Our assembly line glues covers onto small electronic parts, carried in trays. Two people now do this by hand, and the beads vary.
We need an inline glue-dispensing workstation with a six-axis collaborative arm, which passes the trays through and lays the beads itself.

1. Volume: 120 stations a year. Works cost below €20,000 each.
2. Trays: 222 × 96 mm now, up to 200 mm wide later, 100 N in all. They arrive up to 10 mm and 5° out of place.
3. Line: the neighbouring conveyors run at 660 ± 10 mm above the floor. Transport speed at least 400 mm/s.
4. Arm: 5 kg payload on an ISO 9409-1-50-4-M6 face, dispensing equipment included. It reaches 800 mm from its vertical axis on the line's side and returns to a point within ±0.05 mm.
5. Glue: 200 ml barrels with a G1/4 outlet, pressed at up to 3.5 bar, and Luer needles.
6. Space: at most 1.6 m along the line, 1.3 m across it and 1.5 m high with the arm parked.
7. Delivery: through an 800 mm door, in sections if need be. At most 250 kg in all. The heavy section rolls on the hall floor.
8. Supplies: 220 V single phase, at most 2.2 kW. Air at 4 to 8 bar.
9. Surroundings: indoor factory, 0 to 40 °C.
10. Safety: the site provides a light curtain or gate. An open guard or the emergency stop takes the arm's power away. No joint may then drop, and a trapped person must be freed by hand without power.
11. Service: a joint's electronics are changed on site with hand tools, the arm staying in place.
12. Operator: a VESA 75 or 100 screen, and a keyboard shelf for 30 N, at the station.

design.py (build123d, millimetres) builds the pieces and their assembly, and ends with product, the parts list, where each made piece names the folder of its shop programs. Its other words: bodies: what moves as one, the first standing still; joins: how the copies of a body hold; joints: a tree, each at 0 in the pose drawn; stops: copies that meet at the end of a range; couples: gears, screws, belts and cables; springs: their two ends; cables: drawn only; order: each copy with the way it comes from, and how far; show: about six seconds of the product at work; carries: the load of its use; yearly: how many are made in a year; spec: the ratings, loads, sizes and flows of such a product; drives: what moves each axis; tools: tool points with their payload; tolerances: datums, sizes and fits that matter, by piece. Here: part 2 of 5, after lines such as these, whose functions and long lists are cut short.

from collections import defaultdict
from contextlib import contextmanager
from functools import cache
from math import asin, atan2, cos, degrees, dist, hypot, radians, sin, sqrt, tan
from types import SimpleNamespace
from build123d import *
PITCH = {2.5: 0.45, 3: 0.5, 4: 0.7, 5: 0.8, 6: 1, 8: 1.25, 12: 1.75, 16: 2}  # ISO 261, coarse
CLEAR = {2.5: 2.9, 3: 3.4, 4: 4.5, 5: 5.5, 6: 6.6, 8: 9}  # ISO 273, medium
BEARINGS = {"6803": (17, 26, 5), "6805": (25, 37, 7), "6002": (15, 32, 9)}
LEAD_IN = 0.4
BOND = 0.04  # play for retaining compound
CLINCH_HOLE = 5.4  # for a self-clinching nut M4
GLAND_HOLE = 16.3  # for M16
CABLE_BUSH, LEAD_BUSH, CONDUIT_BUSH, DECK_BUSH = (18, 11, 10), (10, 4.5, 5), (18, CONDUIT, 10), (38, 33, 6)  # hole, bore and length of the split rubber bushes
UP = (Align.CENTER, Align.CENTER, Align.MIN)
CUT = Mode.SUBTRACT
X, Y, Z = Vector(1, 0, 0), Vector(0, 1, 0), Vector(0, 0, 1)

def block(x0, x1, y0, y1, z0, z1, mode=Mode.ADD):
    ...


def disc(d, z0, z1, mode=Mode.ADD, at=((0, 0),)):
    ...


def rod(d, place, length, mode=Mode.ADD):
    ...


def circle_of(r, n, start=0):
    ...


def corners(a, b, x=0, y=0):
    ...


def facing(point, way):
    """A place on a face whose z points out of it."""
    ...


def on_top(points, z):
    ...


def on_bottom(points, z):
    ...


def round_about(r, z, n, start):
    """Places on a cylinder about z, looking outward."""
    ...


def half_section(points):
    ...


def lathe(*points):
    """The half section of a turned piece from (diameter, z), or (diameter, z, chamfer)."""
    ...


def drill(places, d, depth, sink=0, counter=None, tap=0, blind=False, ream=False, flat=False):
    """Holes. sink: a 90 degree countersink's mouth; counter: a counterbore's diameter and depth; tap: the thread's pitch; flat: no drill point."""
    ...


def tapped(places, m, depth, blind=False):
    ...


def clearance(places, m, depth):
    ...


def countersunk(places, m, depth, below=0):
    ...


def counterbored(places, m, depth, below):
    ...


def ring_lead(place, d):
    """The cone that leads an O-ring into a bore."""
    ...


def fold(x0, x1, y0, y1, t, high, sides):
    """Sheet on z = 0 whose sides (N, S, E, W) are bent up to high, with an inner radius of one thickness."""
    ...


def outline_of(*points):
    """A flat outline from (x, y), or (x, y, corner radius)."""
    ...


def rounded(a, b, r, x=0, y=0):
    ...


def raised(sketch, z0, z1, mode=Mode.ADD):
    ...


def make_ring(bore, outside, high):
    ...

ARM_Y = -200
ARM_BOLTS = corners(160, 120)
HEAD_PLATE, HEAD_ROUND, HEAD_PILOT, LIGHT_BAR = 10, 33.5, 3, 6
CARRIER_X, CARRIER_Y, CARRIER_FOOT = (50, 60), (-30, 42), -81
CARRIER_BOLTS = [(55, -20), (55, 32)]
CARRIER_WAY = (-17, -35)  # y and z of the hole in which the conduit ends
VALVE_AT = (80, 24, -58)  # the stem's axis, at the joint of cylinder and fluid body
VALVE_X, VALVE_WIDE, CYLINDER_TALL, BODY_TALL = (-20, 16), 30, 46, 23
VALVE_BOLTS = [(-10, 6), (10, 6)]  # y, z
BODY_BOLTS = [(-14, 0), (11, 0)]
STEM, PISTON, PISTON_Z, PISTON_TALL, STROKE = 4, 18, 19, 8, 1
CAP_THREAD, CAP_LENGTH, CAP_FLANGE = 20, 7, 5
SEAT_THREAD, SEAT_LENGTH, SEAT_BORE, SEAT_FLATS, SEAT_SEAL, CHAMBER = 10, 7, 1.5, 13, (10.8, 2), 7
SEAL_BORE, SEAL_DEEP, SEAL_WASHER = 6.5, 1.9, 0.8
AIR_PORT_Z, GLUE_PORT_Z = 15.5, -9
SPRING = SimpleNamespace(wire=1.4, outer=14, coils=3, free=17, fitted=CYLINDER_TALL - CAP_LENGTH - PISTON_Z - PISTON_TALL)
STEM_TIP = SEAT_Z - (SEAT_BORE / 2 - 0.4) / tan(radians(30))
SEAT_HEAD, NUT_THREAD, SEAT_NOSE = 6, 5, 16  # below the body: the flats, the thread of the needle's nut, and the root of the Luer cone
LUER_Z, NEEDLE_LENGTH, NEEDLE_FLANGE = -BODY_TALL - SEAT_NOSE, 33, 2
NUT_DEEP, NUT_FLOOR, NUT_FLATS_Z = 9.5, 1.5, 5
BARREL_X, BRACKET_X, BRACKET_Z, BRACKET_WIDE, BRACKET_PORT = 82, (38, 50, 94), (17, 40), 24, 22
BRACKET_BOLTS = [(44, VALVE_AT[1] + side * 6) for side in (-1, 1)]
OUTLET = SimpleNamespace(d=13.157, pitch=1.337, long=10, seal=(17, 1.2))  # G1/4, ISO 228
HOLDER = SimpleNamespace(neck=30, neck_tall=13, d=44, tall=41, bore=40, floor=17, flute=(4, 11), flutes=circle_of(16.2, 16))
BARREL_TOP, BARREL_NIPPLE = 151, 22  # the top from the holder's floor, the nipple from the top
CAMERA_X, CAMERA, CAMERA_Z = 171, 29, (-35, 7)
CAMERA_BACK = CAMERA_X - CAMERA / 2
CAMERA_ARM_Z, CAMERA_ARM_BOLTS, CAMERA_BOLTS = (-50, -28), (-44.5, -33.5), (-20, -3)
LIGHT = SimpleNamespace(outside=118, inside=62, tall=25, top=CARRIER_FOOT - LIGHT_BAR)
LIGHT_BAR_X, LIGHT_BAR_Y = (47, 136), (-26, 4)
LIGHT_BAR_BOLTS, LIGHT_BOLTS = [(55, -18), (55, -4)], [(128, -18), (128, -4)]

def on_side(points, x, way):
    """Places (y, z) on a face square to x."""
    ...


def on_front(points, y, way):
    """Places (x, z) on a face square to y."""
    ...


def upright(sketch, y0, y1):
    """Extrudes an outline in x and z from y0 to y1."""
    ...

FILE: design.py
@cache
def make_carrier_plate():
    with BuildPart() as plate:
        block(*CARRIER_X, *CARRIER_Y, CARRIER_FOOT, -HEAD_PLATE)
        tapped(on_side([(VALVE_AT[1] + y, VALVE_AT[2] + z) for y, z in VALVE_BOLTS], CARRIER_X[1], 1), 4, HEAD_PLATE)
        clearance(on_side([(0, z) for z in CAMERA_ARM_BOLTS], CARRIER_X[1], 1), 4, HEAD_PLATE)
        drill(on_side([CARRIER_WAY], CARRIER_X[1], 1), CONDUIT_BUSH[0], HEAD_PLATE)
        tapped(on_top(CARRIER_BOLTS, -HEAD_PLATE), 5, 11.5, blind=True)
        tapped(on_bottom(LIGHT_BAR_BOLTS, CARRIER_FOOT), 4, 8.5, blind=True)
    return plate.part


@cache
def make_camera_arm():
    low, high = CAMERA_ARM_Z
    with BuildPart() as arm:
        upright(outline_of((CARRIER_X[1], low), (CAMERA_BACK, low, 4), (CAMERA_BACK, CAMERA_Z[1] - 2), (CAMERA_BACK - 8, CAMERA_Z[1] - 2, 2), (CAMERA_BACK - 8, high, 4.5), (CARRIER_X[1], high)), -5, 5)
        tapped(on_side([(0, z) for z in CAMERA_ARM_BOLTS], CARRIER_X[1], -1), 4, 11.5, blind=True)
        clearance(on_side([(0, z) for z in CAMERA_BOLTS], CAMERA_BACK, 1), 3, 8)
    return arm.part


@cache
def make_light_bar():
    with BuildPart() as bar:
        raised(rounded(LIGHT_BAR_X[1] - LIGHT_BAR_X[0], LIGHT_BAR_Y[1] - LIGHT_BAR_Y[0], 2, sum(LIGHT_BAR_X) / 2, sum(LIGHT_BAR_Y) / 2), 0, LIGHT_BAR)
        disc(CLEAR[4], 0, LIGHT_BAR, CUT, LIGHT_BAR_BOLTS + LIGHT_BOLTS)
    return bar.part


BARREL_SEAT = on_top([(BARREL_X, VALVE_AT[1])], BRACKET_Z[1])
BRACKET_OUTLET = on_front([(BARREL_X, BRACKET_PORT)], VALVE_AT[1] + BRACKET_WIDE / 2, 1)


@cache
def make_barrel_bracket():
    """Carries the barrel by its outlet, and leads the glue to a port in its side."""
    (back, foot, nose), (under, top) = BRACKET_X, BRACKET_Z
    with BuildPart() as bracket:
        upright(outline_of((back, 0), (foot, 0), (foot, under, 6.5), (nose, under, 2), (nose, top, 2), (back + 6, top), (back, top - 14)), VALVE_AT[1] - BRACKET_WIDE / 2, VALVE_AT[1] + BRACKET_WIDE / 2)
        drill(BARREL_SEAT, OUTLET.d, OUTLET.long + 2, counter=OUTLET.seal, tap=OUTLET.pitch, blind=True)
        drill(BARREL_SEAT, 4, top - BRACKET_PORT + 2.5, blind=True)
        tapped(BRACKET_OUTLET, 5, 5.5, blind=True)
        drill(BRACKET_OUTLET, 3, BRACKET_WIDE / 2, blind=True)
        tapped(on_bottom(BRACKET_BOLTS, 0), 4, 11.5, blind=True)
    return bracket.part


AIR_PORT, GLUE_PORT = on_front([(0, AIR_PORT_Z)], VALVE_WIDE / 2, 1), on_front([(0, GLUE_PORT_Z)], VALVE_WIDE / 2, 1)
PISTON_MOUTH, SEAT_MOUTH = Pos(0, 0, CYLINDER_TALL - CAP_LENGTH - 3.5), Pos(0, 0, -BODY_TALL) * Rot(180, 0, 0)  # where the two sealed bores begin


@cache
def make_valve_cylinder():
    top = on_top([(0, 0)], CYLINDER_TALL)
    with BuildPart() as body:
        raised(rounded(VALVE_X[1] - VALVE_X[0], VALVE_WIDE, 2, sum(VALVE_X) / 2), 0, CYLINDER_TALL)
        drill(top, CAP_THREAD, CAP_LENGTH + 1.5, tap=1, blind=True)
        drill(top, PISTON, CYLINDER_TALL - 12, blind=True, ream=True)
        ring_lead(PISTON_MOUTH, PISTON)
        drill(top, STEM + 0.1, CYLINDER_TALL)
        drill(on_bottom([(0, 0)], 0), SEAL_BORE, SEAL_DEEP, flat=True)
        tapped(on_bottom(BODY_BOLTS, 0), 3, 7, blind=True)
        clearance(on_side(VALVE_BOLTS, VALVE_X[1], 1), 4, VALVE_X[1] - VALVE_X[0])
        tapped(AIR_PORT, 5, 6.5)
    return body.part


@cache
def make_valve_body():
    top, under = on_top([(0, 0)], 0), on_bottom([(0, 0)], -BODY_TALL)
    with BuildPart() as body:
        raised(rounded(VALVE_X[1] - VALVE_X[0] - 1, VALVE_WIDE, 2, sum(VALVE_X) / 2 + 0.5), -BODY_TALL, 0)
        drill(top, 9.2, SEAL_WASHER + 0.1, blind=True, ream=True)
        drill(top, SEAL_BORE, SEAL_WASHER + SEAL_DEEP, flat=True)
        drill(under, SEAT_THREAD, SEAT_LENGTH + 1.5, counter=SEAT_SEAL, tap=1, blind=True)
        ring_lead(SEAT_MOUTH, SEAT_SEAL[0])
        drill(under, STEM + 0.1, BODY_TALL, counter=(CHAMBER, BODY_TALL - 6))
        counterbored(on_bottom(BODY_BOLTS, -BODY_TALL), 3, BODY_TALL, 4)
        tapped(GLUE_PORT, 5, 5.5, blind=True)
        drill(GLUE_PORT, 3, VALVE_WIDE / 2 - CHAMBER / 2 + 0.5)
    return body.part


@cache
def make_valve_stem():
    top = PISTON_Z + PISTON_TALL
    with BuildPart() as stem:
        revolve(lathe((0, STEM_TIP), (0.8, STEM_TIP), (STEM, STEM_TIP + (STEM / 2 - 0.4) / tan(radians(30))), (STEM, PISTON_Z), (3 - BOND, PISTON_Z), (3 - BOND, top, 0.3), (0, top)), Axis.Z)
    return stem.part


@cache
def make_valve_piston():
    skirt, groove = PISTON - 0.08, PISTON - 2.5
    with BuildPart() as piston:
        revolve(lathe((3, 0), (skirt, 0, LEAD_IN), (skirt, 3), (groove, 3), (groove, 5), (skirt, 5), (skirt, PISTON_TALL, LEAD_IN), (3, PISTON_TALL)), Axis.Z)
    return piston.part


@cache
def make_valve_cap():
    with BuildPart() as lid:
        revolve(lathe((0, -CAP_LENGTH), (CAP_THREAD, -CAP_LENGTH, 0.7), (CAP_THREAD, -2), (CAP_THREAD - 1.6, -2), (CAP_THREAD - 1.6, 0), (26, 0), (26, CAP_FLANGE, 0.6), (0, CAP_FLANGE)), Axis.Z)
        tapped(on_top([(0, 0)], CAP_FLANGE), 6, CAP_FLANGE + CAP_LENGTH)
        drill(on_top([(0, 7.3), (0, -7.3)], CAP_FLANGE), 1.5, CAP_FLANGE + CAP_LENGTH)  # vents of the spring's room, which also take a pin spanner
    return lid.part


@cache
def make_valve_seat():
    nose, tip, relief = -SEAT_NOSE, -SEAT_HEAD - 2 - NUT_THREAD, SEAT_THREAD - 1.6
    with BuildPart() as seat:  # its nose is a 6 % Luer cone, ISO 80369-7
        revolve(lathe((SEAT_BORE, nose - 7.5), (3.97, nose - 7.5), (4.42, nose), (relief, nose), (relief, tip), (SEAT_THREAD, tip + 0.8), (SEAT_THREAD, tip + NUT_THREAD), (relief, tip + NUT_THREAD), (relief, -SEAT_HEAD),
                      (15, -SEAT_HEAD), (15, 0), (relief, 0), (relief, 2), (SEAT_THREAD, 2), (SEAT_THREAD, SEAT_LENGTH, 0.7), (SEAT_BORE, SEAT_LENGTH)), Axis.Z)
        block(-SEAT_FLATS / 2, SEAT_FLATS / 2, -8, 8, nose - 8, SEAT_LENGTH, Mode.INTERSECT)
    return seat.part


@cache
def make_needle_nut():
    """Draws the needle's flange onto the cone. z = 0 under the flange."""
    with BuildPart() as nut:
        revolve(lathe((6.5, -NUT_FLOOR), (15, -NUT_FLOOR, 1), (15, NUT_DEEP, 0.5), (6.5, NUT_DEEP)), Axis.Z)
        drill(on_top([(0, 0)], NUT_DEEP), SEAT_THREAD, NUT_DEEP - 2, tap=1, blind=True)
        for side in (-1, 1):
            block(side * SEAT_FLATS / 2, side * SEAT_FLATS, -8, 8, -NUT_FLOOR, NUT_FLATS_Z, CUT)
    return nut.part


def make_valve_spring():
    return make_ring(SPRING.outer - 2 * SPRING.wire, SPRING.outer, SPRING.fitted)


@cache
def make_stroke_screw():
    with BuildPart() as screw:
        disc(6, -30, 0)
        disc(14, 0, 6)
        with PolarLocations(7.2, 18):
            Cylinder(0.6, 6, align=UP, mode=CUT)
    return screw.part


@cache
def make_needle():
    with BuildPart() as needle:
        revolve(half_section([(2.18, -1), (3.8, -1), (3.8, -NEEDLE_FLANGE), (3, -NEEDLE_FLANGE), (2.8, -13), (1.4, -17), (0.64, -17), (0.64, -NEEDLE_LENGTH), (0.42, -NEEDLE_LENGTH), (0.42, -14), (1.94, -9)]), Axis.Z)
    return needle.part


@cache
def make_elbow_fitting(hose):
    """M5 swivel elbow; its hose leaves along +x."""
    with BuildPart() as fitting:
        disc(5, -4, 0)
        with BuildSketch():
            RegularPolygon(4, 6, major_radius=False)
        extrude(amount=3)
        disc(7.6, 3, 12)
        rod(7.4, Pos(0, 0, 8) * Rot(0, 90, 0), 12)
        disc(2.5, -4, 8, CUT)
        rod(2.4, Pos(0, 0, 7) * Rot(0, 90, 0), 5, CUT)
        rod(hose, Pos(4, 0, 8) * Rot(0, 90, 0), 8, CUT)
    return fitting.part


HOLDER_SEAT = on_top([(0, 0)], HOLDER.floor)


@cache
def make_barrel_holder():
    """Stays in the bracket. Its cup holds the barrel's foot, so that a knock doesn't reach the plastic outlet."""
    h, relief = HOLDER, OUTLET.d - 2.2
    with BuildPart() as holder:
        revolve(lathe((0, -OUTLET.long), (OUTLET.d, -OUTLET.long, 0.9), (OUTLET.d, -2.5), (relief, -2.5), (relief, 0), (h.neck, 0, 0.5), (h.neck, h.neck_tall), (h.d, h.neck_tall, 2), (h.d, h.tall, 0.5), (0, h.tall)), Axis.Z)
        drill(on_top([(0, 0)], h.tall), h.bore, h.tall - h.floor, blind=True, ream=True)
        drill(HOLDER_SEAT, OUTLET.d, OUTLET.long + 2, counter=OUTLET.seal, tap=OUTLET.pitch, blind=True)
        drill(on_bottom([(0, 0)], -OUTLET.long), 4, h.floor)
        disc(h.flute[0], 0, h.flute[1], CUT, h.flutes)
    return holder.part


@cache
def make_barrel():
    """Glue barrel with its air cap. z = 0 on the holder's floor."""
    foot, cup, top = HOLDER.bore / 2 - 0.1, HOLDER.tall - HOLDER.floor + 0.5, BARREL_TOP
    with BuildPart() as barrel:
        revolve(half_section([(2, -OUTLET.long), (OUTLET.d / 2, -OUTLET.long), (OUTLET.d / 2, 0), (foot - 1, 0), (foot, 1), (foot, cup), (22.5, cup), (22.5, top - 8), (23.5, top - 8), (23.5, top - 2), (21.5, top),
                              (3.5, top), (3.5, top + BARREL_NIPPLE), (1.5, top + BARREL_NIPPLE), (1.5, top - 4), (20.5, top - 4), (20.5, cup + 3), (foot - 2, cup), (foot - 2, 5), (2, 2)]), Axis.Z)
    return barrel.part


CAMERA_HOLES = on_side([(0, z) for z in CAMERA_BOLTS], -CAMERA / 2, -1)


@cache
def make_camera():
    low, high = CAMERA_Z
    with BuildPart() as camera:
        raised(rounded(CAMERA, CAMERA, 2.5), low, high)
        disc(28, low - 7, low)
        disc(25.4, low - 7, low - 2, CUT)  # C-mount, 1-32 UN
        disc(9, high, high + 5)
        drill(CAMERA_HOLES, 3, 5)
    return camera.part


@cache
def make_lens():
    with BuildPart() as lens:
        revolve(half_section([(0, 4), (12.7, 4), (12.7, 0), (14, 0), (14, -5), (13, -5), (13, -9), (14, -9), (14, -20), (13, -20), (13, -23), (14, -23), (14, -31), (11, -31), (11, -28), (0, -27)]), Axis.Z)
        disc(1.2, -30, -24, CUT, circle_of(14.2, 24))  # the focusing ring's ribs
    return lens.part


LIGHT_HOLES = on_top([(x - CAMERA_X, y) for x, y in LIGHT_BOLTS], 0)


@cache
def make_ring_light():
    with BuildPart() as light:
        revolve(half_section([(LIGHT.inside / 2, 0), (LIGHT.outside / 2 - 1, 0), (LIGHT.outside / 2, -1), (LIGHT.outside / 2, -LIGHT.tall), (LIGHT.outside / 2 - 3, -LIGHT.tall), (LIGHT.inside / 2, -12)]), Axis.Z)
        drill(LIGHT_HOLES, 4, 8.5)
    return light.part


# ---------------------------------------------------------------- cabinet
WIDTH, DEPTH, DECK_Z, DECK, FRAME_Z = 760, 620, 647, 6, 97
POST, DOOR_RAIL, TUBE_CORNER, SHEET = 70, 80, 7.5, 1.5
WALL, THICK_WALL = 5, 6  # the thicker where M6 screws go in
FRAME_TOP = DECK_Z - DECK
MIDDLE_Z = (FRAME_Z + FRAME_TOP) / 2
CLEAR_X, CLEAR_Y = WIDTH - 2 * POST, DEPTH - 2 * POST
POST_AT = corners(WIDTH - POST, DEPTH - POST)
RAIL_Y = (DEPTH - POST) / 2
BEAM_Y = ARM_Y + ARM_BOLTS[1][1]
PLUG, WELD_BUSH = 16, 16
DECK_WINDOW, DECK_WINDOW_Y, DECK_PORTS = (170, 78), 72, [(-297, -196), (297, -196)]
WELL = SimpleNamespace(long=DECK_WINDOW[0] + 10, wide=DECK_WINDOW[1] + 10, deep=35, gland=(55, 15))  # shuts the window from below
DECK_SCREWS = [(side * (WIDTH / 2 - 15), -56 * k) for side in (-1, 1) for k in (1, 2, 3, 4)]
DECK_SPARES = [(side * x, y) for side in (-1, 1) for x, y in ((290, 163), (166, 89), (166, 236))]
DECK_BOLTS = [(x, ARM_Y + y) for x, y in ARM_BOLTS]
CASTOR_X, CASTOR_HOLES = 260, corners(48, 48)  # a wheel sweeps 49 about its swivel, and so clears the foot by 3
FOOT_PAD = 3  # rubber, under each levelling foot
DOOR_WIDE, DOOR_TALL, DOOR_GAP, RETURN = 307.5, FRAME_TOP - FRAME_Z - 2 * DOOR_RAIL - 4, 1, 15
LOUVRE = SimpleNamespace(long=32, wide=10, high=4, x=(128, 170, 212), z=[43 * k for k in range(-3, 4)])
HANDLE, HANDLE_HOLE, HANDLE_X = (54, 92), (44, 82), 39
HINGE_Z, HINGE_HOLE, HINGE_LEAF, HINGE_AXIS = (-109, 109), (20, 18.5), (32, 68, 5), 6
CATCH_HOLES = [(-30, -10), (30, -10)]
PANEL_TALL = FRAME_TOP - FRAME_Z - 2 * POST
AIR_RECESS = SimpleNamespace(y=18, z=328, wide=285, tall=208, deep=100)
SWITCH_RECESS = SimpleNamespace(y=51, z=497, wide=70, tall=62, deep=32)
AIR_INLET, GROMMET = (202, 217), 20
AIR_SET_AT, AIR_SET_HOLES, AIR_OUTLET = (40, 372), [(-30, 0), (30, 0)], (-70, 372)
SWITCH_HOLES = [(-18, -18), (18, 18)]
SIDE_HANDLE, GLANDS = (-200, 262), [(-130, 195), (-75, 195), (-20, 195)]
BOX = SimpleNamespace(y=-21, long=195, tall=90, deep=67, buttons=(33, -7, -47, -87), x=36, screw=14)
BOX_BOLTS, BOX_WAY = [(BOX.y - 70, 606), (BOX.y + 70, 606)], (BOX.y, 590)
POLE_AT = (-414, -198)
POLE_BOLTS = corners(36, 20, POLE_AT[1], 602)
RAIL_SPARES = [(y, 604 + 22 * k) for y in (-115, -75) for k in (-1, 0, 1)]  # the rows lie closer, on the tube's flat
PAN, PAN_Z, PAN_SHEET = (CLEAR_X - 4, DEPTH - 2 * RETURN - 1), FRAME_Z + DOOR_RAIL, 2
PAN_SCREWS = corners(400, 2 * RAIL_Y)
FLOOR_Z = PAN_Z + PAN_SHEET
BOARD_Y, BOARD_X, BOARD_TALL, BOARD_FOOT = 40, (-240, 290), 375, 40
BOARD_SCREWS = [(x, BOARD_Y - 26) for x in (-200, 25, 250)]
STAY = SimpleNamespace(x=(-190, 240), z=FLOOR_Z + BOARD_TALL - 7, wide=50, sheet=3, holes=(-13, 13))  # two stays tie the panel's top to the arm's beam
GUARD_SOCKET = (280, -18)
# The electrics sit on the panel's rear under a screwed hood; the air valves sit on its front
DIN_RAILS = [SimpleNamespace(x=25, z=462, long=500, side=1), SimpleNamespace(x=25, z=296, long=500, side=1), SimpleNamespace(x=-125, z=490, long=180, side=-1)]
DIN_SCREW, DIN_SPAN = 12, 250  # from a rail's end; a longer rail has a third screw in its middle, so that its devices don't twist it
FAN_AT, FAN_HOLES = (-160, 360), corners(71.5, 71.5)
MAINS_WAY, LOW_WAY, BOARD_GROMMET, EARTH_SCREW = (252, 388), (-10, 388), 40, (235, 528)
HOOD = SimpleNamespace(x=25, z=373, wide=522, tall=338, sheet=1, post=70, posts=corners(498, 314), earth=(110, 130))
EXHAUST_AT = (-112, -27)
DOOR_STUD, POST_STUD, FRAME_STUD, DECK_STUD = (265, 150), (258, 400), (-130, 606), (-150, -40)  # earth: x and y on a door, then y and z, x and z, x and y
DOOR_LOOP = 40  # a door's earth lead hangs so far below the post's lug, and stays slack with the door wide open
CONTROLLER = SimpleNamespace(at=(110, -135), size=(300, 200, 230), feet=corners(324, 150))
COMPUTER = SimpleNamespace(at=(-165, -135), size=(130, 200, 170), feet=corners(154, 150))


def tube(high, length, wall=WALL):
    """Rectangular tube along x, about the origin."""
    with BuildSketch(Plane.YZ) as section:
        RectangleRounded(POST, high, TUBE_CORNER)
        RectangleRounded(POST - 2 * wall, high - 2 * wall, TUBE_CORNER - wall, mode=CUT)
    extrude(section.sketch, length / 2, both=True)


@cache
def make_post():
    """Lies along x; its +z face takes the hinges."""
    with BuildPart() as post:
        tube(POST, FRAME_TOP - FRAME_Z)
        tapped(on_top([(z + side * HINGE_HOLE[1], POST / 2 - HINGE_HOLE[0]) for z in HINGE_Z for side in (-1, 1)], POST / 2), 5, WALL)
    return post.part


@cache
def make_foot_plug():
    with BuildPart() as plug:
        raised(rounded(POST - 2 * WALL - 0.1, POST - 2 * WALL - 0.1, 3), 0, PLUG)
        tapped(on_top([(0, 0)], PLUG), 16, PLUG)
    return plug.part


@cache
def make_weld_bush():
    """Gives the arm's bolts a full thread in the frame's tubes; its chamfer takes the weld, which is dressed flush"""
    with BuildPart() as bush:
        revolve(lathe((0, 0), (WELD_BUSH - 0.1, 0, 1.5), (WELD_BUSH - 0.1, -WELD_BUSH, 0.5), (0, -WELD_BUSH)), Axis.Z)
        tapped(on_top([(0, 0)], 0), 8, WELD_BUSH)
    return bush.part


@cache
def make_sill():
    with BuildPart() as sill:
        tube(DOOR_RAIL, CLEAR_X, THICK_WALL)
        tapped(on_bottom([(side * CASTOR_X + x, y) for side in (-1, 1) for x, y in CASTOR_HOLES], -DOOR_RAIL / 2), 6, THICK_WALL)
        tapped(on_top([(x, 0) for x, y in PAN_SCREWS if y > 0], DOOR_RAIL / 2), 5, THICK_WALL)
    return sill.part


@cache
def make_lintel():
    """As it lies at the front. It is 80 deep so that the front doors swing under the conveyor's tie"""
    with BuildPart() as lintel:
        tube(DOOR_RAIL, CLEAR_X)
        drill(on_top([(x, y + RAIL_Y) for x, y in DECK_BOLTS if y < ARM_Y], DOOR_RAIL / 2), WELD_BUSH, WALL)
        tapped(on_bottom(CATCH_HOLES, -DOOR_RAIL / 2), 4, WALL)
    return lintel.part


@cache
def make_arm_beam():
    with BuildPart() as beam:
        tube(POST, CLEAR_X)
        drill(on_top([(x, 0) for x, y in DECK_BOLTS if y > ARM_Y], POST / 2), WELD_BUSH, WALL)
        tapped(on_bottom([(x + dx, 0) for x in STAY.x for dx in STAY.holes], -POST / 2), 5, WALL)
    return beam.part


@cache
def make_side_sill():
    with BuildPart() as sill:
        tube(POST, CLEAR_Y)
    return sill.part


def side_rail(side, bolts, m, wall, way=None, spares=None):
    """Its x is the cabinet's y, and its -y the cabinet's +x."""
    level = FRAME_TOP - POST / 2
    with BuildPart() as rail:
        tube(POST, CLEAR_Y, wall)
        tapped(on_top([(y, side * (WIDTH - POST) / 2 - x) for x, y in DECK_SCREWS if x * side > 0], POST / 2), 5, wall)
        tapped(on_front([(y, z - level) for y, z in bolts], -side * POST / 2, -side), m, wall)
        if spares:
            tapped(on_front([(y, z - level) for y, z in spares], -side * POST / 2, -side), 4, wall)
        if way:
            drill(on_front([(way[0], way[1] - level)], -side * POST / 2, -side), CABLE_BUSH[0], POST)
    return rail.part


@cache
def make_left_rail():
    return side_rail(-1, POLE_BOLTS, 6, THICK_WALL, spares=RAIL_SPARES)


@cache
def make_right_rail():
    return side_rail(1, BOX_BOLTS, 5, WALL, BOX_WAY)


@cache
def make_deck():
    with BuildPart() as deck:
        raised(rounded(WIDTH, DEPTH, 3), 0, DECK)
        raised(rounded(*DECK_WINDOW, 10, 0, DECK_WINDOW_Y), 0, DECK, CUT)
        disc(DECK_BUSH[0], 0, DECK, CUT, DECK_PORTS + [(0, ARM_Y)])
        disc(CLEAR[8] + 1, 0, DECK, CUT, DECK_BOLTS)
        countersunk(on_top(DECK_SCREWS, DECK), 5, DECK)
        tapped(on_top(DECK_SPARES, DECK), 6, DECK)
    return deck.part


@cache
def make_window_well():
    """Keeps hands and drips out of the cabinet. Its corners are welded shut"""
    with BuildPart() as well:
        fold(-WELL.long / 2, WELL.long / 2, -WELL.wide / 2, WELL.wide / 2, SHEET, WELL.deep, "NSEW")
        disc(GLAND_HOLE, 0, SHEET, CUT, [WELL.gland])
    return well.part


def side_panel():
    """Its x is the cabinet's y, its y points up, and +z looks in on the left side."""
    fold(0.2 - CLEAR_Y / 2, CLEAR_Y / 2 - 0.2, 0.2 - PANEL_TALL / 2, PANEL_TALL / 2 - 0.2, SHEET, RETURN + 5, "NSEW")


@cache
def make_left_panel():
    with BuildPart() as panel:
        side_panel()
        for r in (AIR_RECESS, SWITCH_RECESS):
            raised(rounded(r.wide - 2 * SHEET, r.tall - 2 * SHEET, 2, r.y, r.z - MIDDLE_Z), 0, SHEET, CUT)
        disc(GROMMET, 0, SHEET, CUT, [(AIR_INLET[0], AIR_INLET[1] - MIDDLE_Z)])
    return panel.part


@cache
def make_right_panel():
    with BuildPart() as panel:
        side_panel()
        raised(rounded(*HANDLE_HOLE, 2, -SIDE_HANDLE[0], SIDE_HANDLE[1] - MIDDLE_Z), 0, SHEET, CUT)
        disc(GLAND_HOLE, 0, SHEET, CUT, [(-y, z - MIDDLE_Z) for y, z in GLANDS])
    return panel.part


def recess(r):
    """Seen from outside: its x is the cabinet's -y."""
    fold(-r.wide / 2, r.wide / 2, -r.tall / 2, r.tall / 2, SHEET, r.deep, "NSEW")


def in_air_recess(y, z):
    return AIR_RECESS.y - y, z - AIR_RECESS.z


AIR_FEED_Y, AIR_PORTS = 140, 52
AIR_FEED = Pos(AIR_RECESS.y - AIR_FEED_Y, -AIR_RECESS.tall / 2, SHEET + AIR_PORTS) * Rot(-90, 0, 0)


@cache
def make_air_recess():
    with BuildPart() as pan:
        recess(AIR_RECESS)
        disc(CLEAR[5], 0, SHEET, CUT, [in_air_recess(AIR_SET_AT[0] + y, AIR_SET_AT[1] + z) for y, z in AIR_SET_HOLES])
        disc(GROMMET, 0, SHEET, CUT, [in_air_recess(*AIR_OUTLET)])
        rod(GROMMET, AIR_FEED, SHEET, CUT)
    return pan.part


@cache
def make_switch_recess():
    with BuildPart() as pan:
        recess(SWITCH_RECESS)
        disc(39, 0, SHEET, CUT)
        disc(CLEAR[4], 0, SHEET, CUT, SWITCH_HOLES)
    return pan.part


def door_holes(hand):
    return [(hand * (CLEAR_X / 2 - HINGE_HOLE[0]), z + side * HINGE_HOLE[1]) for z in HINGE_Z for side in (-1, 1)]


@cache
def louvre_hood(drop):
    """Stands out toward -z, and is open along its lower edge."""
    half, w, h = LOUVRE.long / 2, LOUVRE.wide / 2, LOUVRE.high
    with BuildPart() as hood:
        with BuildSketch(Plane.XZ.offset(w)):
            Polygon((-half, drop), (h - half, drop - h), (half - h, drop - h), (half, drop), align=None)
        with BuildSketch(Plane.XZ.offset(-w)):
            Polygon((-half, drop), (0.02 - half, drop - 0.02), (half - 0.02, drop - 0.02), (half, drop), align=None)
        loft(ruled=True)
    return hood.part


def door(hand):
    """Seen from inside: x = 0 where the two doors meet, y up, +z into the cabinet."""
    inner, outer = hand * DOOR_GAP, hand * (DOOR_GAP + DOOR_WIDE)
    slots = [Pos(hand * x, z) for x in LOUVRE.x for z in LOUVRE.z]
    outside, inside = louvre_hood(0), louvre_hood(SHEET)
    with BuildPart() as leaf:
        fold(min(inner, outer), max(inner, outer), -DOOR_TALL / 2, DOOR_TALL / 2, SHEET, RETURN, "NSEW")
        add([at * outside for at in slots])
        add([at * inside for at in slots], mode=CUT)
        raised(rounded(*HANDLE_HOLE, 2, hand * HANDLE_X), 0, SHEET, CUT)
        disc(CLEAR[5], 0, SHEET, CUT, door_holes(hand))
    return leaf.part


@cache
def make_left_door():
    return door(1)


@cache
def make_right_door():
    return door(-1)


def hinge_holes(side):
    return on_top([(side * HINGE_HOLE[0], y * HINGE_HOLE[1]) for y in (-1, 1)], HINGE_LEAF[2])


@cache
def make_hinge_leaf(side):
    """The pin runs along y; the fixed leaf (side -1) has the outer knuckles and the pin."""
    wide, tall, thick = HINGE_LEAF
    along = lambda y: Pos(0, y, HINGE_AXIS) * Rot(-90, 0, 0)
    with BuildPart() as leaf:
        raised(rounded(wide - 6.5, tall, 3, side * (wide + 6.5) / 2), 0, thick)
        for y0, y1 in ((-tall / 2, -14.2), (14.2, tall / 2)) if side < 0 else ((-14, 14),):
            rod(11.6, along(y0), y1 - y0)
            block(0, side * 10, y0 + 0.5, y1 - 0.5, 1, thick - 0.2)
        rod(5 if side < 0 else 5.1, along(-15), 30, Mode.ADD if side < 0 else CUT)
        countersunk(hinge_holes(side), 5, thick)
    return leaf.part


@cache
def make_flush_handle():
    wide, tall = HANDLE_HOLE
    with BuildPart() as handle:
        raised(rounded(*HANDLE, 4), 0, 3)
        raised(rounded(wide - 0.4, tall - 0.4, 2.5), -16, 0)
        raised(rounded(24, 62, 3), -14, 3, CUT)
        raised(rounded(wide - 4, tall - 4, 2), -14, 0, CUT)
        for side in (-1, 1):  # barbs
            upright(outline_of((side * (wide / 2 - 0.5), -SHEET - 0.05), (side * (wide / 2 + 0.4), -SHEET - 0.05), (side * (wide / 2 - 0.5), -7)), -8, 8)
    return handle.part


@cache
def make_door_catch():
    """Hangs under the lintel; its two poles meet the doors at -y."""
    reach = -(POST / 2 - SHEET)
    with BuildPart() as catch:
        block(-38, 38, -17, -3, -4, 0)
        block(-24, 24, -17, -3, -17, 0)
        for side in (-1, 1):
            block(side * 7, side * 23, reach, -10, -17, -8)
        disc(CLEAR[4], -4, 0, CUT, CATCH_HOLES)
    return catch.part


@cache
def make_cabinet_foot():
    with BuildPart() as foot:
        revolve(half_section([(0, FOOT_PAD), (33, FOOT_PAD), (33, 8), (22, 24), (11, 26), (11, 34), (8, 34), (8, 130), (0, 130)]), Axis.Z)
    return foot.part


@cache
def make_foot_pad():
    with BuildPart() as pad:
        disc(65, 0, FOOT_PAD)
    return pad.part

@cache
def make_castor():
    with BuildPart() as castor:
        raised(rounded(60, 60, 5), -2, 0)
        disc(40, -10, -2)
        for y in (-13, 11):
            upright(outline_of((16, -9), (-18, -9), (-32, -46, 5), (-19, -53, 5)), y, y + 2)
        rod(50, Pos(-23, -10, -45) * Rot(-90, 0, 0), 20)
        rod(6, Pos(-23, -15, -45) * Rot(-90, 0, 0), 30)
        disc(6.4, -2, 0, CUT, CASTOR_HOLES)
    return castor.part


@cache
def make_grommet(hole, sheet):
    bore, flange, lip = hole - 8, hole + 4, 1.5
    with BuildPart() as grommet:
        disc(flange, 0, lip)
        disc(hole, -sheet, 0)
        disc(flange, -sheet - lip, -sheet)
        disc(bore, -sheet - lip, lip, CUT)
    return grommet.part


@cache
def make_gland():
    with BuildPart() as gland:
        disc(16, -8, 0)
        with BuildSketch():
            RegularPolygon(9.5, 6, major_radius=False)
        extrude(amount=3.5)
        revolve(half_section([(0, 3.5), (7.6, 3.5), (7.6, 6), (10.5, 6), (10.5, 19), (7, 25), (0, 25)]), Axis.Z)
        disc(9, -8, 25, CUT)
    return gland.part


AIR_SET_THREADS = on_bottom(AIR_SET_HOLES, 0)


@cache
def make_air_set():
    """Filter, regulator and mist separator on their bracket: y up, +z away from the wall."""
    with BuildPart() as units:
        block(-40, 40, -12, 12, 0, 32)
        block(-66, 66, -18, 18, 32, 72)
        for x, foot in ((-45, -128), (0, -62), (45, -118)):
            with BuildSketch(Plane.XY.offset(52)):
                Polygon((x, -18), (x, foot), (x + 4, foot), (x + 4, foot + 16), (x + 15, foot + 24), (x + 17, -18), align=None)
            revolve(axis=Axis((x, 0, 52), Y))
        rod(28, Pos(0, 18, 52) * Rot(-90, 0, 0), 32)
        rod(16, Pos(45, 18, 52) * Rot(-90, 0, 0), 20)
        disc(36, 72, 88)
        rod(14, Pos(-78, 0, 52) * Rot(0, 90, 0), 156)
        drill(AIR_SET_THREADS, 5, 10)
    return units.part


SWITCH_THREADS = on_bottom(SWITCH_HOLES, 0)


@cache
def make_main_switch():
    with BuildPart() as switch:
        raised(rounded(48, 48, 3), 0, 8)
        disc(38, -42, 0)
        disc(30, 8, 13)
        raised(rounded(9, 36, 4), 13, 28)
        drill(SWITCH_THREADS, 4, 7)
    return switch.part


def box_screws(x):
    return [facing((side * x, y, BOX.deep - BOX.screw), side * X) for side in (-1, 1) for y in (-25, 25)]


@cache
def make_button_box():
    """Its floor is the face away from the cabinet; x is the cabinet's -y, y points up."""
    with BuildPart() as box:
        fold(-BOX.long / 2, BOX.long / 2, -BOX.tall / 2, BOX.tall / 2, SHEET, BOX.deep, "NSEW")
        for y in BOX.buttons:
            rod(16.2, Pos(BOX.y - y, BOX.tall / 2, BOX.deep - BOX.x) * Rot(90, 0, 0), SHEET, CUT)
        for place in box_screws(BOX.long / 2):
            rod(CLEAR[4], place * Rot(180, 0, 0), SHEET, CUT)
    return box.part


BOX_Z, BOX_BRACKET = DECK_Z - BOX.tall / 2, BOX.long / 2 - SHEET - 0.1
BOX_NUTS = [facing((side * (BOX_BRACKET - PAN_SHEET), y, BOX.screw), -side * X) for side in (-1, 1) for y in (-25, 25)]


@cache
def make_box_bracket():
    """Its x is the cabinet's y."""
    with BuildPart() as bracket:
        fold(-BOX_BRACKET, BOX_BRACKET, -34, 34, PAN_SHEET, 24, "EW")
        disc(CLEAR[5], 0, PAN_SHEET, CUT, [(y - BOX.y, z - BOX_Z) for y, z in BOX_BOLTS])
        disc(16, 0, PAN_SHEET, CUT, [(BOX_WAY[0] - BOX.y, BOX_WAY[1] - BOX_Z)])
        for place in BOX_NUTS:
            rod(CLINCH_HOLE, place * Rot(180, 0, 0), PAN_SHEET, CUT)
    return bracket.part


@cache
def make_button(head):
    with BuildPart() as button:
        disc(16, -14, 0)
        disc(14, -32, -14)
        disc(21, 0, 5)
        disc(head, 5, 5 + head / 3)
        fillet(button.edges().group_by(Axis.Z)[-1], 2)
    return button.part


def feet_of(unit):
    return [(unit.at[0] + x, unit.at[1] + y) for x, y in unit.feet]


PAN_NUTS = BOARD_SCREWS + feet_of(CONTROLLER) + feet_of(COMPUTER)


@cache
def make_floor_pan():
    """Its front and rear flanges stop the doors' lower corners"""
    with BuildPart() as pan:
        fold(-PAN[0] / 2, PAN[0] / 2, -PAN[1] / 2, PAN[1] / 2, PAN_SHEET, 22, "NSEW")
        disc(CLEAR[5] + 1, 0, PAN_SHEET, CUT, PAN_SCREWS)
        disc(CLINCH_HOLE, 0, PAN_SHEET, CUT, PAN_NUTS)
        disc(LEAD_BUSH[0], 0, PAN_SHEET, CUT, [EXHAUST_AT])
        disc(GLAND_HOLE, 0, PAN_SHEET, CUT, [GUARD_SOCKET])
    return pan.part


def on_board(x, z):
    """A cabinet's x and z on the electrical panel, which is seen from the front."""
    return x, z - FLOOR_Z


def rail_screws(long):
    return [(k * (long / 2 - DIN_SCREW), 0) for k in ((-1, 0, 1) if long > DIN_SPAN else (-1, 1))]


def rail_nuts(side):
    return [on_board(rail.x + x, rail.z) for rail in DIN_RAILS if rail.side == side for x, _ in rail_screws(rail.long)]


PANEL_NUTS = rail_nuts(1) + [on_board(x + dx, z + dz) for (x, z), holes in ((FAN_AT, FAN_HOLES), ((HOOD.x, HOOD.z), HOOD.posts)) for dx, dz in holes] + [on_board(*EARTH_SCREW)]
FRONT_NUTS = rail_nuts(-1) + [on_board(x + dx, STAY.z) for x in STAY.x for dx in STAY.holes]  # for what is screwed on from the front
STAY_REACH, STAY_DROP = BOARD_Y - PAN_SHEET - BEAM_Y, FRAME_TOP - POST - STAY.z
STAY_SCREWS = on_front([(x, STAY_DROP) for x in STAY.holes], STAY_REACH - STAY.sheet, -1)


@cache
def make_electrical_panel():
    """Its x is the cabinet's, y points up, and its foot is bent toward the front."""
    with BuildPart() as panel:
        fold(*BOARD_X, 0, BOARD_TALL, PAN_SHEET, BOARD_FOOT, "SEW")
        with BuildSketch():  # the fan's grille
            for k, length in zip(range(-3, 4), (48, 64, 72, 76, 72, 64, 48)):
                with Locations(on_board(FAN_AT[0] + 9.5 * k, FAN_AT[1])):
                    SlotOverall(length, 6.5, rotation=90)
        extrude(amount=PAN_SHEET, mode=CUT)
        disc(BOARD_GROMMET, 0, PAN_SHEET, CUT, [on_board(*way) for way in (MAINS_WAY, LOW_WAY)])
        for x, y in BOARD_SCREWS:
            rod(CLEAR[4], Pos(x, 0, BOARD_Y - y) * Rot(-90, 0, 0), PAN_SHEET, CUT)
        disc(CLINCH_HOLE, 0, PAN_SHEET, CUT, PANEL_NUTS + FRONT_NUTS)
    return panel.part


@cache
def make_panel_stay():
    """Drawn upside down: z = 0 lies under the arm's beam. Its slots and wide holes take up the weldment's scatter."""
    with BuildPart() as stay:
        fold(-STAY.wide / 2, STAY.wide / 2, -15, STAY_REACH, STAY.sheet, STAY_DROP + 8, "N")
        with BuildSketch():
            with Locations(*[(x, 0) for x in STAY.holes]):
                SlotOverall(CLEAR[5] + 5, CLEAR[5], rotation=90)
        extrude(amount=STAY.sheet, mode=CUT)
        for place in STAY_SCREWS:
            rod(CLEAR[5], place * Rot(180, 0, 0), STAY.sheet, CUT)
    return stay.part


@cache
def make_guard_socket():
    with BuildPart() as socket:
        disc(16, -9, 0)
        with BuildSketch():
            RegularPolygon(9.5, 6, major_radius=False)
        extrude(amount=4)
        disc(15, 4, 14)
        disc(12, 6, 14, CUT)
        disc(8, 6, 13)
    return socket.part


@cache
def make_mains_hood():
    """Covers all that carries mains, and comes off only with a key. Its top is closed against drips; the fan's air leaves by the slots."""
    with BuildPart() as hood:
        fold(-HOOD.wide / 2, HOOD.wide / 2, -HOOD.tall / 2, HOOD.tall / 2, HOOD.sheet, 2 * HOOD.post + HOOD.sheet / 2, "NSEW")
        with BuildSketch():
            with Locations((110, -10)):
                with GridLocations(15, 150, 14, 2):
                    SlotOverall(70, 8, rotation=90)
        extrude(amount=HOOD.sheet, mode=CUT)
        disc(CLEAR[4] + 0.5, 0, HOOD.sheet, CUT, HOOD.posts)
        disc(CLINCH_HOLE, 0, HOOD.sheet, CUT, [HOOD.earth])
    return hood.part


@cache
def make_din_rail(long):
    with BuildPart() as rail:  # EN 60715, 35 x 7.5
        with BuildSketch(Plane.YZ):
            Polygon((-17.5, 7.5), (-17.5, 6.5), (-13.5, 6.5), (-13.5, 0), (13.5, 0), (13.5, 6.5), (17.5, 6.5), (17.5, 7.5), (12.5, 7.5), (12.5, 1), (-12.5, 1), (-12.5, 7.5), align=None)
        extrude(amount=long / 2, both=True)
        disc(CLEAR[4], 0, 1, CUT, rail_screws(long))
    return rail.part


# name: rail, x of each copy, width, height, depth
DEVICES = {"Inlet terminals": (0, [252], 25, 56, 46), "Breaker": (0, [205], 36, 82, 70), "Mains filter": (0, [158], 50, 90, 60), "Belt contactor": (0, [107], 45, 78, 86), "Terminal row": (0, [25], 110, 56, 46),
           "Arm breaker": (0, [-43], 18, 82, 70), "Arm contactor": (0, [-80, -128], 45, 78, 86), "Safety relay": (0, [-180], 45, 99, 112), "Guard relay": (0, [-214], 22.5, 99, 112),
           "Belt inverter": (1, [232], 68, 128, 118), "Control supply": (1, [150], 63, 125, 113), "Arm supply": (1, [38], 125, 124, 134), "Dump resistor": (1, [-60], 40, 100, 70),
           "Circuit protector": (1, [-106], 22.5, 90, 100),
           "Barrel regulator": (2, [-170], 42, 80, 70), "Barrel solenoid": (2, [-120], 30, 90, 50), "Needle solenoid": (2, [-80], 30, 90, 50)}


@cache
def make_device(name):
    """A unit that clips on a DIN rail: x along the rail, z from the panel."""
    _, _, wide, tall, deep = DEVICES[name]
    with BuildPart() as device:
        block(-wide / 2, wide / 2, -tall / 2, tall / 2, 4, 0.75 * deep)
        block(-wide / 2, wide / 2, -tall / 2 + 16, tall / 2 - 16, 4, deep)
        with BuildSketch(Plane.YZ):
            Polygon((-17.6, 7.5), (-17.6, 6.45), (-17, 6.45), (-17.8, 4), (17.8, 4), (17, 6.45), (17.6, 6.45), (17.6, 7.5), align=None)
        extrude(amount=wide, both=True, mode=CUT)
        count = max(round(wide / 12), 2)
        disc(4.5, 0.75 * deep - 3, deep, CUT, [((k + 0.5) * wide / count - wide / 2, side * (tall / 2 - 8)) for k in range(count) for side in (-1, 1)])
    return device.part


@cache
def make_fan():
    with BuildPart() as fan:
        raised(rounded(80, 80, 4), 0, 25)
        disc(76, 0, 25, CUT)
        disc(32, 0, 22)
        with PolarLocations(26, 4, 45):
            Box(26, 3, 2, align=UP)
        with Locations((0, 0, 13)):
            with PolarLocations(25, 7):
                Box(22, 17, 1, rotation=(40, 0, 0))
        disc(4.3, 0, 25, CUT, FAN_HOLES)
    return fan.part


@cache
def make_earth_lug():
    with BuildPart() as lug:
        disc(8.5, 0, 0.8)
        block(-2, 2, 0, 9, 0, 0.8)
        rod(5, Pos(0, 7, 2.6) * Rot(-90, 0, 0), 7)
        disc(4.3, 0, 0.8, CUT)
    return lug.part


@cache
def make_earth_stud():
    with BuildPart() as stud:  # ISO 13918 PT
        disc(5.5, 0, 1)
        disc(4, 1, 8)
    return stud.part


@cache
def make_stand_stud():
    with BuildPart() as stud:  # ISO 13918 PT
        disc(7.5, 0, 1)
        disc(6, 1, 12)
    return stud.part


def cased(unit):
    wide, deep, tall = unit.size
    with BuildPart() as case:
        raised(rounded(wide, deep, 4), 0, tall)
        raised(rounded(wide + 44, deep - 20, 4), 0, 2)
        disc(CLEAR[4], 0, 2, CUT, unit.feet)
        with Locations(*[(0, -deep / 2, 30 + 12 * k) for k in range(8)]):
            Box(wide - 40, 4, 5, mode=CUT)
    return case.part


@cache
def make_controller():
    return cased(CONTROLLER)


@cache
def make_computer():
    return cased(COMPUTER)


# ---------------------------------------------------------------- operator station
POLE, POLE_WALL, POLE_Z, POLE_TOP, POLE_WAY, POLE_ANGLE = 30, 2.5, 634, 988, 868, (66, 52, 8)
POLE_FOOT_BOLTS, POLE_FOOT_TALL, POLE_SEAT, POLE_SPIGOT = circle_of(24, 3, 180), 28, 6, (36, 34)
COLLAR_D, COLLAR_TALL, LINK, SWING = 44, 32, 14, 20
SCREEN = SimpleNamespace(x=-633, z=977, y=-222, wide=314, tall=256, deep=37, vesa_z=965)
VESA_Y = SCREEN.y + SCREEN.deep
UPPER_Z, UPPER_PIVOTS = 883, [(-454, -172), (SCREEN.x, -152)]
LOWER_Z, LOWER_PIVOTS = 662, [(-535, -176), (-630, -245)]
VESA_HOLES, VESA_SPARES, VESA_BOLTS, VESA_PLATE = corners(75, 75), corners(100, 100), [(0, -9), (0, 9)], 4
TRAY, TRAY_SHEET, TRAY_Z, TRAY_BOLTS = (385, 150), 2.5, 746, circle_of(34, 4, 45)
KEYBOARD, KEYBOARD_AT, MOUSE_AT = (265, 113), (-683, -248), (-493, -242)


def heading(a, b):
    return degrees(atan2(b[1] - a[1], b[0] - a[0]))


@cache
def make_pole_bracket():
    """An angle whose corner lies at the origin, against the cabinet."""
    wide, high, wall = POLE_ANGLE
    with BuildPart() as bracket:
        with BuildSketch(Plane.YZ):
            Polygon((0, 0), (wide, 0), (wide, wall), (wall, wall), (wall, high), (0, high), align=None)
        extrude(amount=32, both=True)
        middle = -WIDTH / 2 - POLE_AT[0]
        clearance(on_front([(POLE_AT[1] - y, POLE_Z - z) for y, z in POLE_BOLTS], 0, -1), 6, wall)
        clearance(on_bottom([(-y, middle - x) for x, y in POLE_FOOT_BOLTS], 0), 5, wall)
        drill(on_bottom([(0, middle)], 0), POLE_SPIGOT[0], wall)
    return bracket.part


POLE_SET_SCREWS = round_about(21, 21, 2, 90)
POLE_STRAPS = [Pos(*POLE_AT, z) * Rot(0, 0, 55) for z in (735, 835)]  # the monitor's leads run up behind the pole


@cache
def make_pole_foot():
    """Its spigot hangs through the bracket."""
    spigot, end = POLE_SPIGOT[0] - 0.3, -POLE_SPIGOT[1]
    with BuildPart() as foot:
        revolve(lathe((20, end, 0.5), (spigot, end, 1), (spigot, 0), (62, 0, 0.5), (62, 10), (42, 16), (42, POLE_FOOT_TALL, 1), (POLE + 0.2, POLE_FOOT_TALL, LEAD_IN), (POLE + 0.2, POLE_SEAT), (20, POLE_SEAT)), Axis.Z)
        tapped(on_bottom(POLE_FOOT_BOLTS, 0), 5, 9, blind=True)
        tapped(POLE_SET_SCREWS, 6, 6.4)
    return foot.part


@cache
def make_pole():
    with BuildPart() as pole:
        disc(POLE, 0, POLE_TOP - POLE_Z - POLE_SEAT)
        disc(POLE - 2 * POLE_WALL, 0, POLE_TOP - POLE_Z - POLE_SEAT, CUT)
    return pole.part


@cache
def make_pole_plug():
    with BuildPart() as plug:
        disc(POLE, 0, 3)
        disc(POLE - 2 * POLE_WALL - 3, -10, 0)
        for z in (-10, -7, -4):  # its ribs bend to the tube's bore
            disc(POLE - 2 * POLE_WALL + 0.1, z, z + 0.8)
    return plug.part


COLLAR_EAR = 34
COLLAR_SET_SCREWS = on_side([(0, 9), (0, COLLAR_TALL - 9)], -COLLAR_EAR, -1)


def link_outline(length, root, tip, waist):
    """Two round ends and the bar between them."""
    with BuildSketch() as link:
        Circle(root / 2)
        with Locations((length, 0)):
            Circle(tip / 2)
        Rectangle(length, waist, align=(Align.MIN, Align.CENTER))
        fillet([v for v in link.vertices() if abs(abs(v.Y) - waist / 2) < 0.01], 7)
    return link.sketch


def collar(pivot):
    length = dist(POLE_AT, pivot)
    with BuildSketch() as ring:
        Circle(COLLAR_D / 2)
        Rectangle(COLLAR_EAR, 16, align=(Align.MAX, Align.CENTER))
        fillet([v for v in ring.vertices() if abs(abs(v.Y) - 8) < 0.01 and v.X > 1 - COLLAR_EAR], 7)
    with BuildPart() as clamp:
        raised(ring.sketch, 0, COLLAR_TALL)
        raised(link_outline(length, COLLAR_D, 36, 32 if length < 60 else 26), 0, LINK)
        drill(on_top([(0, 0)], COLLAR_TALL), POLE + 0.2, COLLAR_TALL)
        tapped(on_top([(length, 0)], LINK), 8, LINK)
        tapped(COLLAR_SET_SCREWS, 6, COLLAR_EAR - POLE / 2 + 0.3)
    return clamp.part


@cache
def make_upper_collar():
    return collar(UPPER_PIVOTS[0])


@cache
def make_lower_collar():
    return collar(LOWER_PIVOTS[0])


def swing_arm(pivots):
    length = dist(*pivots)
    with BuildPart() as arm:
        raised(link_outline(length, 40, 40, 24), 0, SWING)
        counterbored(on_top([(0, 0)], SWING), 8, SWING, 8.5)
        counterbored(on_bottom([(length, 0)], 0), 8, SWING, 8.5)
    return arm.part


@cache
def make_monitor_arm():
    return swing_arm(UPPER_PIVOTS)


@cache
def make_tray_arm():
    return swing_arm(LOWER_PIVOTS)


HEAD_Z = UPPER_Z + LINK + SWING
HEAD_REACH = UPPER_PIVOTS[1][1] - VESA_Y - VESA_PLATE
HEAD_THREADS = on_side([(y, SCREEN.vesa_z - HEAD_Z + z) for y, z in VESA_BOLTS], HEAD_REACH, 1)


@cache
def make_monitor_head():
    """Stands on the arm's end, and leans toward +x to the VESA plate."""
    top = SCREEN.vesa_z - HEAD_Z + 17
    with BuildPart() as head:
        upright(outline_of((-16, 0), (16, 0), (16, top - 34, 8), (HEAD_REACH, top - 34), (HEAD_REACH, top), (-16, top, 40)), -13, 13)
        tapped(on_bottom([(0, 0)], 0), 8, 16, blind=True)
        tapped(HEAD_THREADS, 4, 10.5, blind=True)
    return head.part


@cache
def make_vesa_plate():
    with BuildPart() as plate:
        with BuildSketch() as cross:
            for turn in (45, -45):
                SlotCenterToCenter(100 * sqrt(2), 18, rotation=turn)
            fillet([v for v in cross.vertices() if hypot(v.X, v.Y) < 20], 26)
            with Locations(*VESA_HOLES):
                Circle(11)
        extrude(amount=VESA_PLATE)
        disc(CLEAR[4], 0, VESA_PLATE, CUT, VESA_HOLES + VESA_SPARES)  # VESA 75 and 100
        countersunk(on_top(VESA_BOLTS, VESA_PLATE), 4, VESA_PLATE)
    return plate.part


SCREEN_THREADS = on_bottom([(x, y + SCREEN.vesa_z - SCREEN.z) for x, y in VESA_HOLES], -SCREEN.deep)


@cache
def make_monitor():
    """The screen looks toward +z."""
    with BuildPart() as monitor:
        raised(rounded(SCREEN.wide, SCREEN.tall, 3), -12, 0)
        with BuildSketch(Plane.XY.offset(-12)):
            Rectangle(SCREEN.wide - 30, SCREEN.tall - 16)
        with BuildSketch(Plane.XY.offset(-SCREEN.deep)):
            Rectangle(194, 150)
        loft()
        block(14 - SCREEN.wide / 2, SCREEN.wide / 2 - 14, 14 - SCREEN.tall / 2, SCREEN.tall / 2 - 14, -3, 0, CUT)
        block(10.5 - SCREEN.wide / 2, SCREEN.wide / 2 - 10.5, 10.5 - SCREEN.tall / 2, SCREEN.tall / 2 - 10.5, -3, -1.5, CUT)  # the panel's groove
        disc(4, 0, 1, at=[(28 + 12 * k - SCREEN.wide / 2, SCREEN.tall / 2 - 7) for k in range(4)])
        drill(SCREEN_THREADS, 4, 9)
    return monitor.part


@cache
def make_screen():
    with BuildPart() as glass:
        block(12 - SCREEN.wide / 2, SCREEN.wide / 2 - 12, 12 - SCREEN.tall / 2, SCREEN.tall / 2 - 12, -3, -1.5)
    return glass.part


TRAY_POST_Z = LOWER_Z + COLLAR_TALL + SWING


@cache
def make_tray_post():
    tall = TRAY_Z - TRAY_POST_Z
    with BuildPart() as post:
        revolve(lathe((0, 0), (44, 0, 2), (48, 10), (48, tall - 8), (80, tall - 8, 1), (80, tall), (0, tall)), Axis.Z)
        tapped(on_bottom([(0, 0)], 0), 8, 16, blind=True)
        tapped(on_top(TRAY_BOLTS, tall), 3, 8)
    return post.part


@cache
def make_tray():
    with BuildPart() as tray:
        fold(-TRAY[0] / 2, TRAY[0] / 2, -TRAY[1] / 2, TRAY[1] / 2, TRAY_SHEET, 16, "NS")
        countersunk(on_top(TRAY_BOLTS, TRAY_SHEET), 3, TRAY_SHEET)
    return tray.part


@cache
def make_keyboard():
    wide, deep = KEYBOARD
    pitch = 16.5
    keys = [((k - 7) * pitch, (row - 2.5) * pitch) for row in range(6) for k in range(15) if row or not 3 < k < 10]
    with BuildPart() as keyboard:
        raised(rounded(wide, deep, 4), 0, 15)
        with BuildSketch(Plane.XY.offset(15)):
            with Locations(*keys):
                Rectangle(pitch - 3, pitch - 3)
            with Locations((-pitch / 2, -2.5 * pitch)):
                Rectangle(6 * pitch - 3, pitch - 3)
        extrude(amount=5)
    return keyboard.part


@cache
def make_mouse():
    with BuildPart() as mouse:
        with BuildSketch():
            SlotOverall(88, 54, rotation=90)
        extrude(amount=30)
        fillet(mouse.edges().group_by(Axis.Z)[-1], 24)
        block(-0.4, 0.4, 6, 44, 18, 30, CUT)  # the seams of its buttons
        block(-27, 27, 5.6, 6.4, 18, 30, CUT)
        rod(14, Pos(-2.5, 22, 24.5) * Rot(0, 90, 0), 5)
    return mouse.part


# ---------------------------------------------------------------- conveyor
CELL, SLOT, LIP, SLOT_WIDE, SLOT_DEEP, CORE = 25, 6, 1.6, 11.5, 6.5, 4.2  # profiles on a 25 grid, slot 6
LEG, LEG_X, LEG_Z, CONVEYOR_Y, LEG_SPAN = 2 * CELL, 352, (82, 613), -526.5, 253
LEG_AT = corners(2 * LEG_X, LEG_SPAN, 0, CONVEYOR_Y)
TIE_Z = (LEG_Z[0] + 2 + CELL, LEG_Z[1] - CELL)
LONG_TIE, SHORT_TIE = 2 * LEG_X - LEG, LEG_SPAN - LEG
TIE_SCREWS = [(-CELL / 2, -CELL / 2), (CELL / 2, CELL / 2)]
RAIL_LONG, RAIL_Z, RAIL_FACE = 1104, LEG_Z[1] + CELL, LEG_SPAN / 2 + CELL
ROLLER_X, ROLLER, ROLLER_WALL, ROLLER_LONG = 580, 45, 2.5, LEG_SPAN - 2
CROWN = (0.6, 70)  # off the diameter over each end's length, to keep the belt in the middle
BELT, BELT_WIDE = 2, 250
BELT_BEND = ROLLER - CROWN[0]  # the belt is drawn tight on the rollers' ends, and so stretched over their crowns
BELT_TOP = RAIL_Z + BELT_BEND / 2 + BELT
# Two small rollers carry the return strand 20 above the stand. They lie over the short ties, which screen them from below
RETURN_ROLLER = SimpleNamespace(x=LEG_X, z=-CELL / 2, d=16, spindle=8, pin=5, pin_long=10.5)
END_PLATE, END_TALL, END_REACH = 15, 54, 102
NOSE_BACK = ROLLER_X - RAIL_LONG / 2 - 0.5  # an end plate's nose fills the corner between the rail's end and the belt's edge
END_HOLES = [(-39 - CELL * k, side * CELL / 2) for k in range(3) for side in (-1, 1)]
BLOCK_LONG, BLOCK_GAP = 20, 2
BLOCK_HOLES = [(0, side * CELL / 2) for side in (-1, 1)]
JOIN_X, JOIN_PLATE = (-221, 278), (50, 100, 4)
JOIN_HOLES = [(side * 17.5, (k - 1.5) * CELL) for side in (-1, 1) for k in range(4)]
BED_SCREWS = [(k - 1.5) * 330 for k in range(4)]
GEARHEAD, GEARHEAD_DEEP, MOTOR_HOLES = 90, 92, corners(68, 68)
JOURNAL, KEY, KEY_DEEP, KEY_AT = BEARINGS["6002"][0], (5, 25), 3, 57
SENSOR_X, MOUNT_X, GUIDE_X, GUIDE = 86, 139, -47, 6
MOUNT_HOLES, SENSOR_HOLES = [(0, side * CELL / 2) for side in (-1, 1)], [(side * 5.5, 42) for side in (-1, 1)]
WORK, WORK_AT = (222, 96, 3), (-48, -550)
BEAM = BELT_TOP - RAIL_Z + WORK[2] - 1  # the sensor's, above the rail's middle
STUB = SimpleNamespace(d=41, deep=15, grip=0.05)  # a journal's plug, s6 in the roller's bored end
FLOAT = 0.3  # behind each outer ring of a roller's bearings
# Two brackets span the gap between the stand's upper tie and the cabinet's lintel, so that the conveyor neither tips nor wanders
BRACKET = SimpleNamespace(x=(-160, 160), z=TIE_Z[1] + CELL / 2, wide=50, sheet=3, drop=20, gap=-DEPTH / 2 - CONVEYOR_Y - RAIL_FACE, holes=[(-15, 0), (15, 0)])


def profile_section(across, high):
    """Slotted section of so many cells each way."""
    slot = [(-SLOT / 2, 0), (-SLOT / 2, -LIP), (-SLOT_WIDE / 2, -LIP), (-SLOT_WIDE / 2, -5), (1.5 - SLOT_WIDE / 2, -SLOT_DEEP)]
    slot += [(-x, y) for x, y in reversed(slot)]
    outline = []
    for turn, (n, m) in enumerate([(across, high), (high, across)] * 2):
        side = [(0.8 - n * CELL / 2, m * CELL / 2), *[(x + (k - (n - 1) / 2) * CELL, y + m * CELL / 2) for k in range(n) for x, y in slot], (n * CELL / 2 - 0.8, m * CELL / 2)]
        for _ in range(turn):
            side = [(y, -x) for x, y in side]
        outline += side
    void = [(3.5, 23), (-3.5, 23), (-4.8, 16.5), (-8.2, 16), (-8.2, 11), (-4, 8.8), (4, 8.8), (8.2, 11), (8.2, 16), (4.8, 16.5)]
    if across == 2:
        voids = [[tuple(Vector(x, y).rotate(Axis.Z, 90 * k))[:2] for x, y in shape] for k in range(4) for shape in (void, corners_ring(21.5, 21.5, 3.6))]
    else:
        voids = [[(10.5, 3.5), (4, 4.8), (3.5, 8.2), (-3.5, 8.2), (-4, 4.8), (-10.5, 3.5), (-10.5, -3.5), (-4, -4.8), (-3.5, -8.2), (3.5, -8.2), (4, -4.8), (10.5, -3.5)]]
    cores = [((i - (across - 1) / 2) * CELL, (k - (high - 1) / 2) * CELL, CORE) for i in range(across) for k in range(high)] + [(0, 0, 12 - PITCH[12])] * (across == 2)
    return outline, voids, cores


def corners_ring(x, y, size):
    return [(x - size / 2, y - size / 2), (x + size / 2, y - size / 2), (x + size / 2, y + size / 2), (x - size / 2, y + size / 2)]


def profile(across, high, length):
    """A length of it along x, about the origin."""
    outline, voids, cores = profile_section(across, high)
    with BuildSketch(Plane.YZ) as section:
        Polygon(*outline[::-1], align=None)
        for void in voids:
            Polygon(*void, align=None, mode=CUT)
        for y, z, d in cores:
            with Locations((y, z)):
                Circle(d / 2, mode=CUT)
    extrude(section.sketch, length / 2, both=True)


@cache
def make_leg():
    """Lies along x, with its foot at -x. The holes let a key reach the ties' screws, and suit every corner."""
    length, middle = LEG_Z[1] - LEG_Z[0], sum(LEG_Z) / 2
    spots = [(z - middle + a * CELL / 2, b * CELL / 2) for z in TIE_Z for a in (-1, 1) for b in (-1, 1)]
    with BuildPart() as leg:
        profile(2, 2, length)
        drill(on_top(spots, CELL - SLOT_DEEP) + on_front(spots, CELL - SLOT_DEEP, 1), 3.5, LEG - 2 * SLOT_DEEP)
        tapped(on_side([(0, 0)], -length / 2, -1), 12, 34)
    return leg.part


def tie(length):
    with BuildPart() as bar:
        profile(2, 2, length)
        tapped(on_side(TIE_SCREWS, length / 2, 1) + on_side(TIE_SCREWS, -length / 2, -1), 5, 16)
    return bar.part


@cache
def make_long_tie():
    return tie(LONG_TIE)


@cache
def make_short_tie():
    return tie(SHORT_TIE)


@cache
def make_side_rail():
    """Its +y side faces the belt, and takes the return rollers' spindles."""
    r = RETURN_ROLLER
    with BuildPart() as rail:
        profile(1, 2, RAIL_LONG)
        drill(on_front([(end * r.x, r.z) for end in (-1, 1)], CELL / 2 - SLOT_DEEP, 1), r.pin + 0.1, CELL / 2 - SLOT_DEEP, blind=True)
    return rail.part


@cache
def make_hammer_nut():
    """The slot runs along x; its shoulders bear under the lips at z = 0."""
    with BuildPart() as nut:
        with BuildSketch(Plane.YZ):
            Polygon((-2.9, 1.3), (-2.9, 0), (-5, 0), (-5, -2.1), (-4, -3.1), (4, -3.1), (5, -2.1), (5, 0), (2.9, 0), (2.9, 1.3), align=None)
        extrude(amount=2.9, both=True)
        raised(outline_of((-2.9, -5, 2.6), (2.9, -5), (2.9, 5, 2.6), (-2.9, 5)), -3.1, 1.3, Mode.INTERSECT)
        disc(5, -3.1, 1.3, CUT)
    return nut.part


@cache
def make_stand_foot():
    with BuildPart() as foot:
        revolve(half_section([(0, FOOT_PAD), (33, FOOT_PAD), (33, 18), (24, 28), (9, 30), (9, 36), (6, 36), (6, 110), (0, 110)]), Axis.Z)
    return foot.part


@cache
def make_stand_bracket():
    """Its +y side meets the cabinet, where the slot lets each unit be levelled on its own feet."""
    b = BRACKET
    with BuildPart() as bracket:
        fold(-b.wide / 2, b.wide / 2, -b.gap / 2, b.gap / 2, b.sheet, b.drop + 12, "NS")
        for x, _ in b.holes:  # through both sides, so that a driver reaches the screws
            rod(CLEAR[5], Pos(x, -b.gap / 2, b.drop) * Rot(-90, 0, 0), b.gap, CUT)
        with BuildSketch(Plane.XZ.offset(-b.gap / 2)):
            with Locations((0, b.drop)):
                SlotOverall(13, 8, rotation=90)
        extrude(amount=b.sheet, mode=CUT)
    return bracket.part
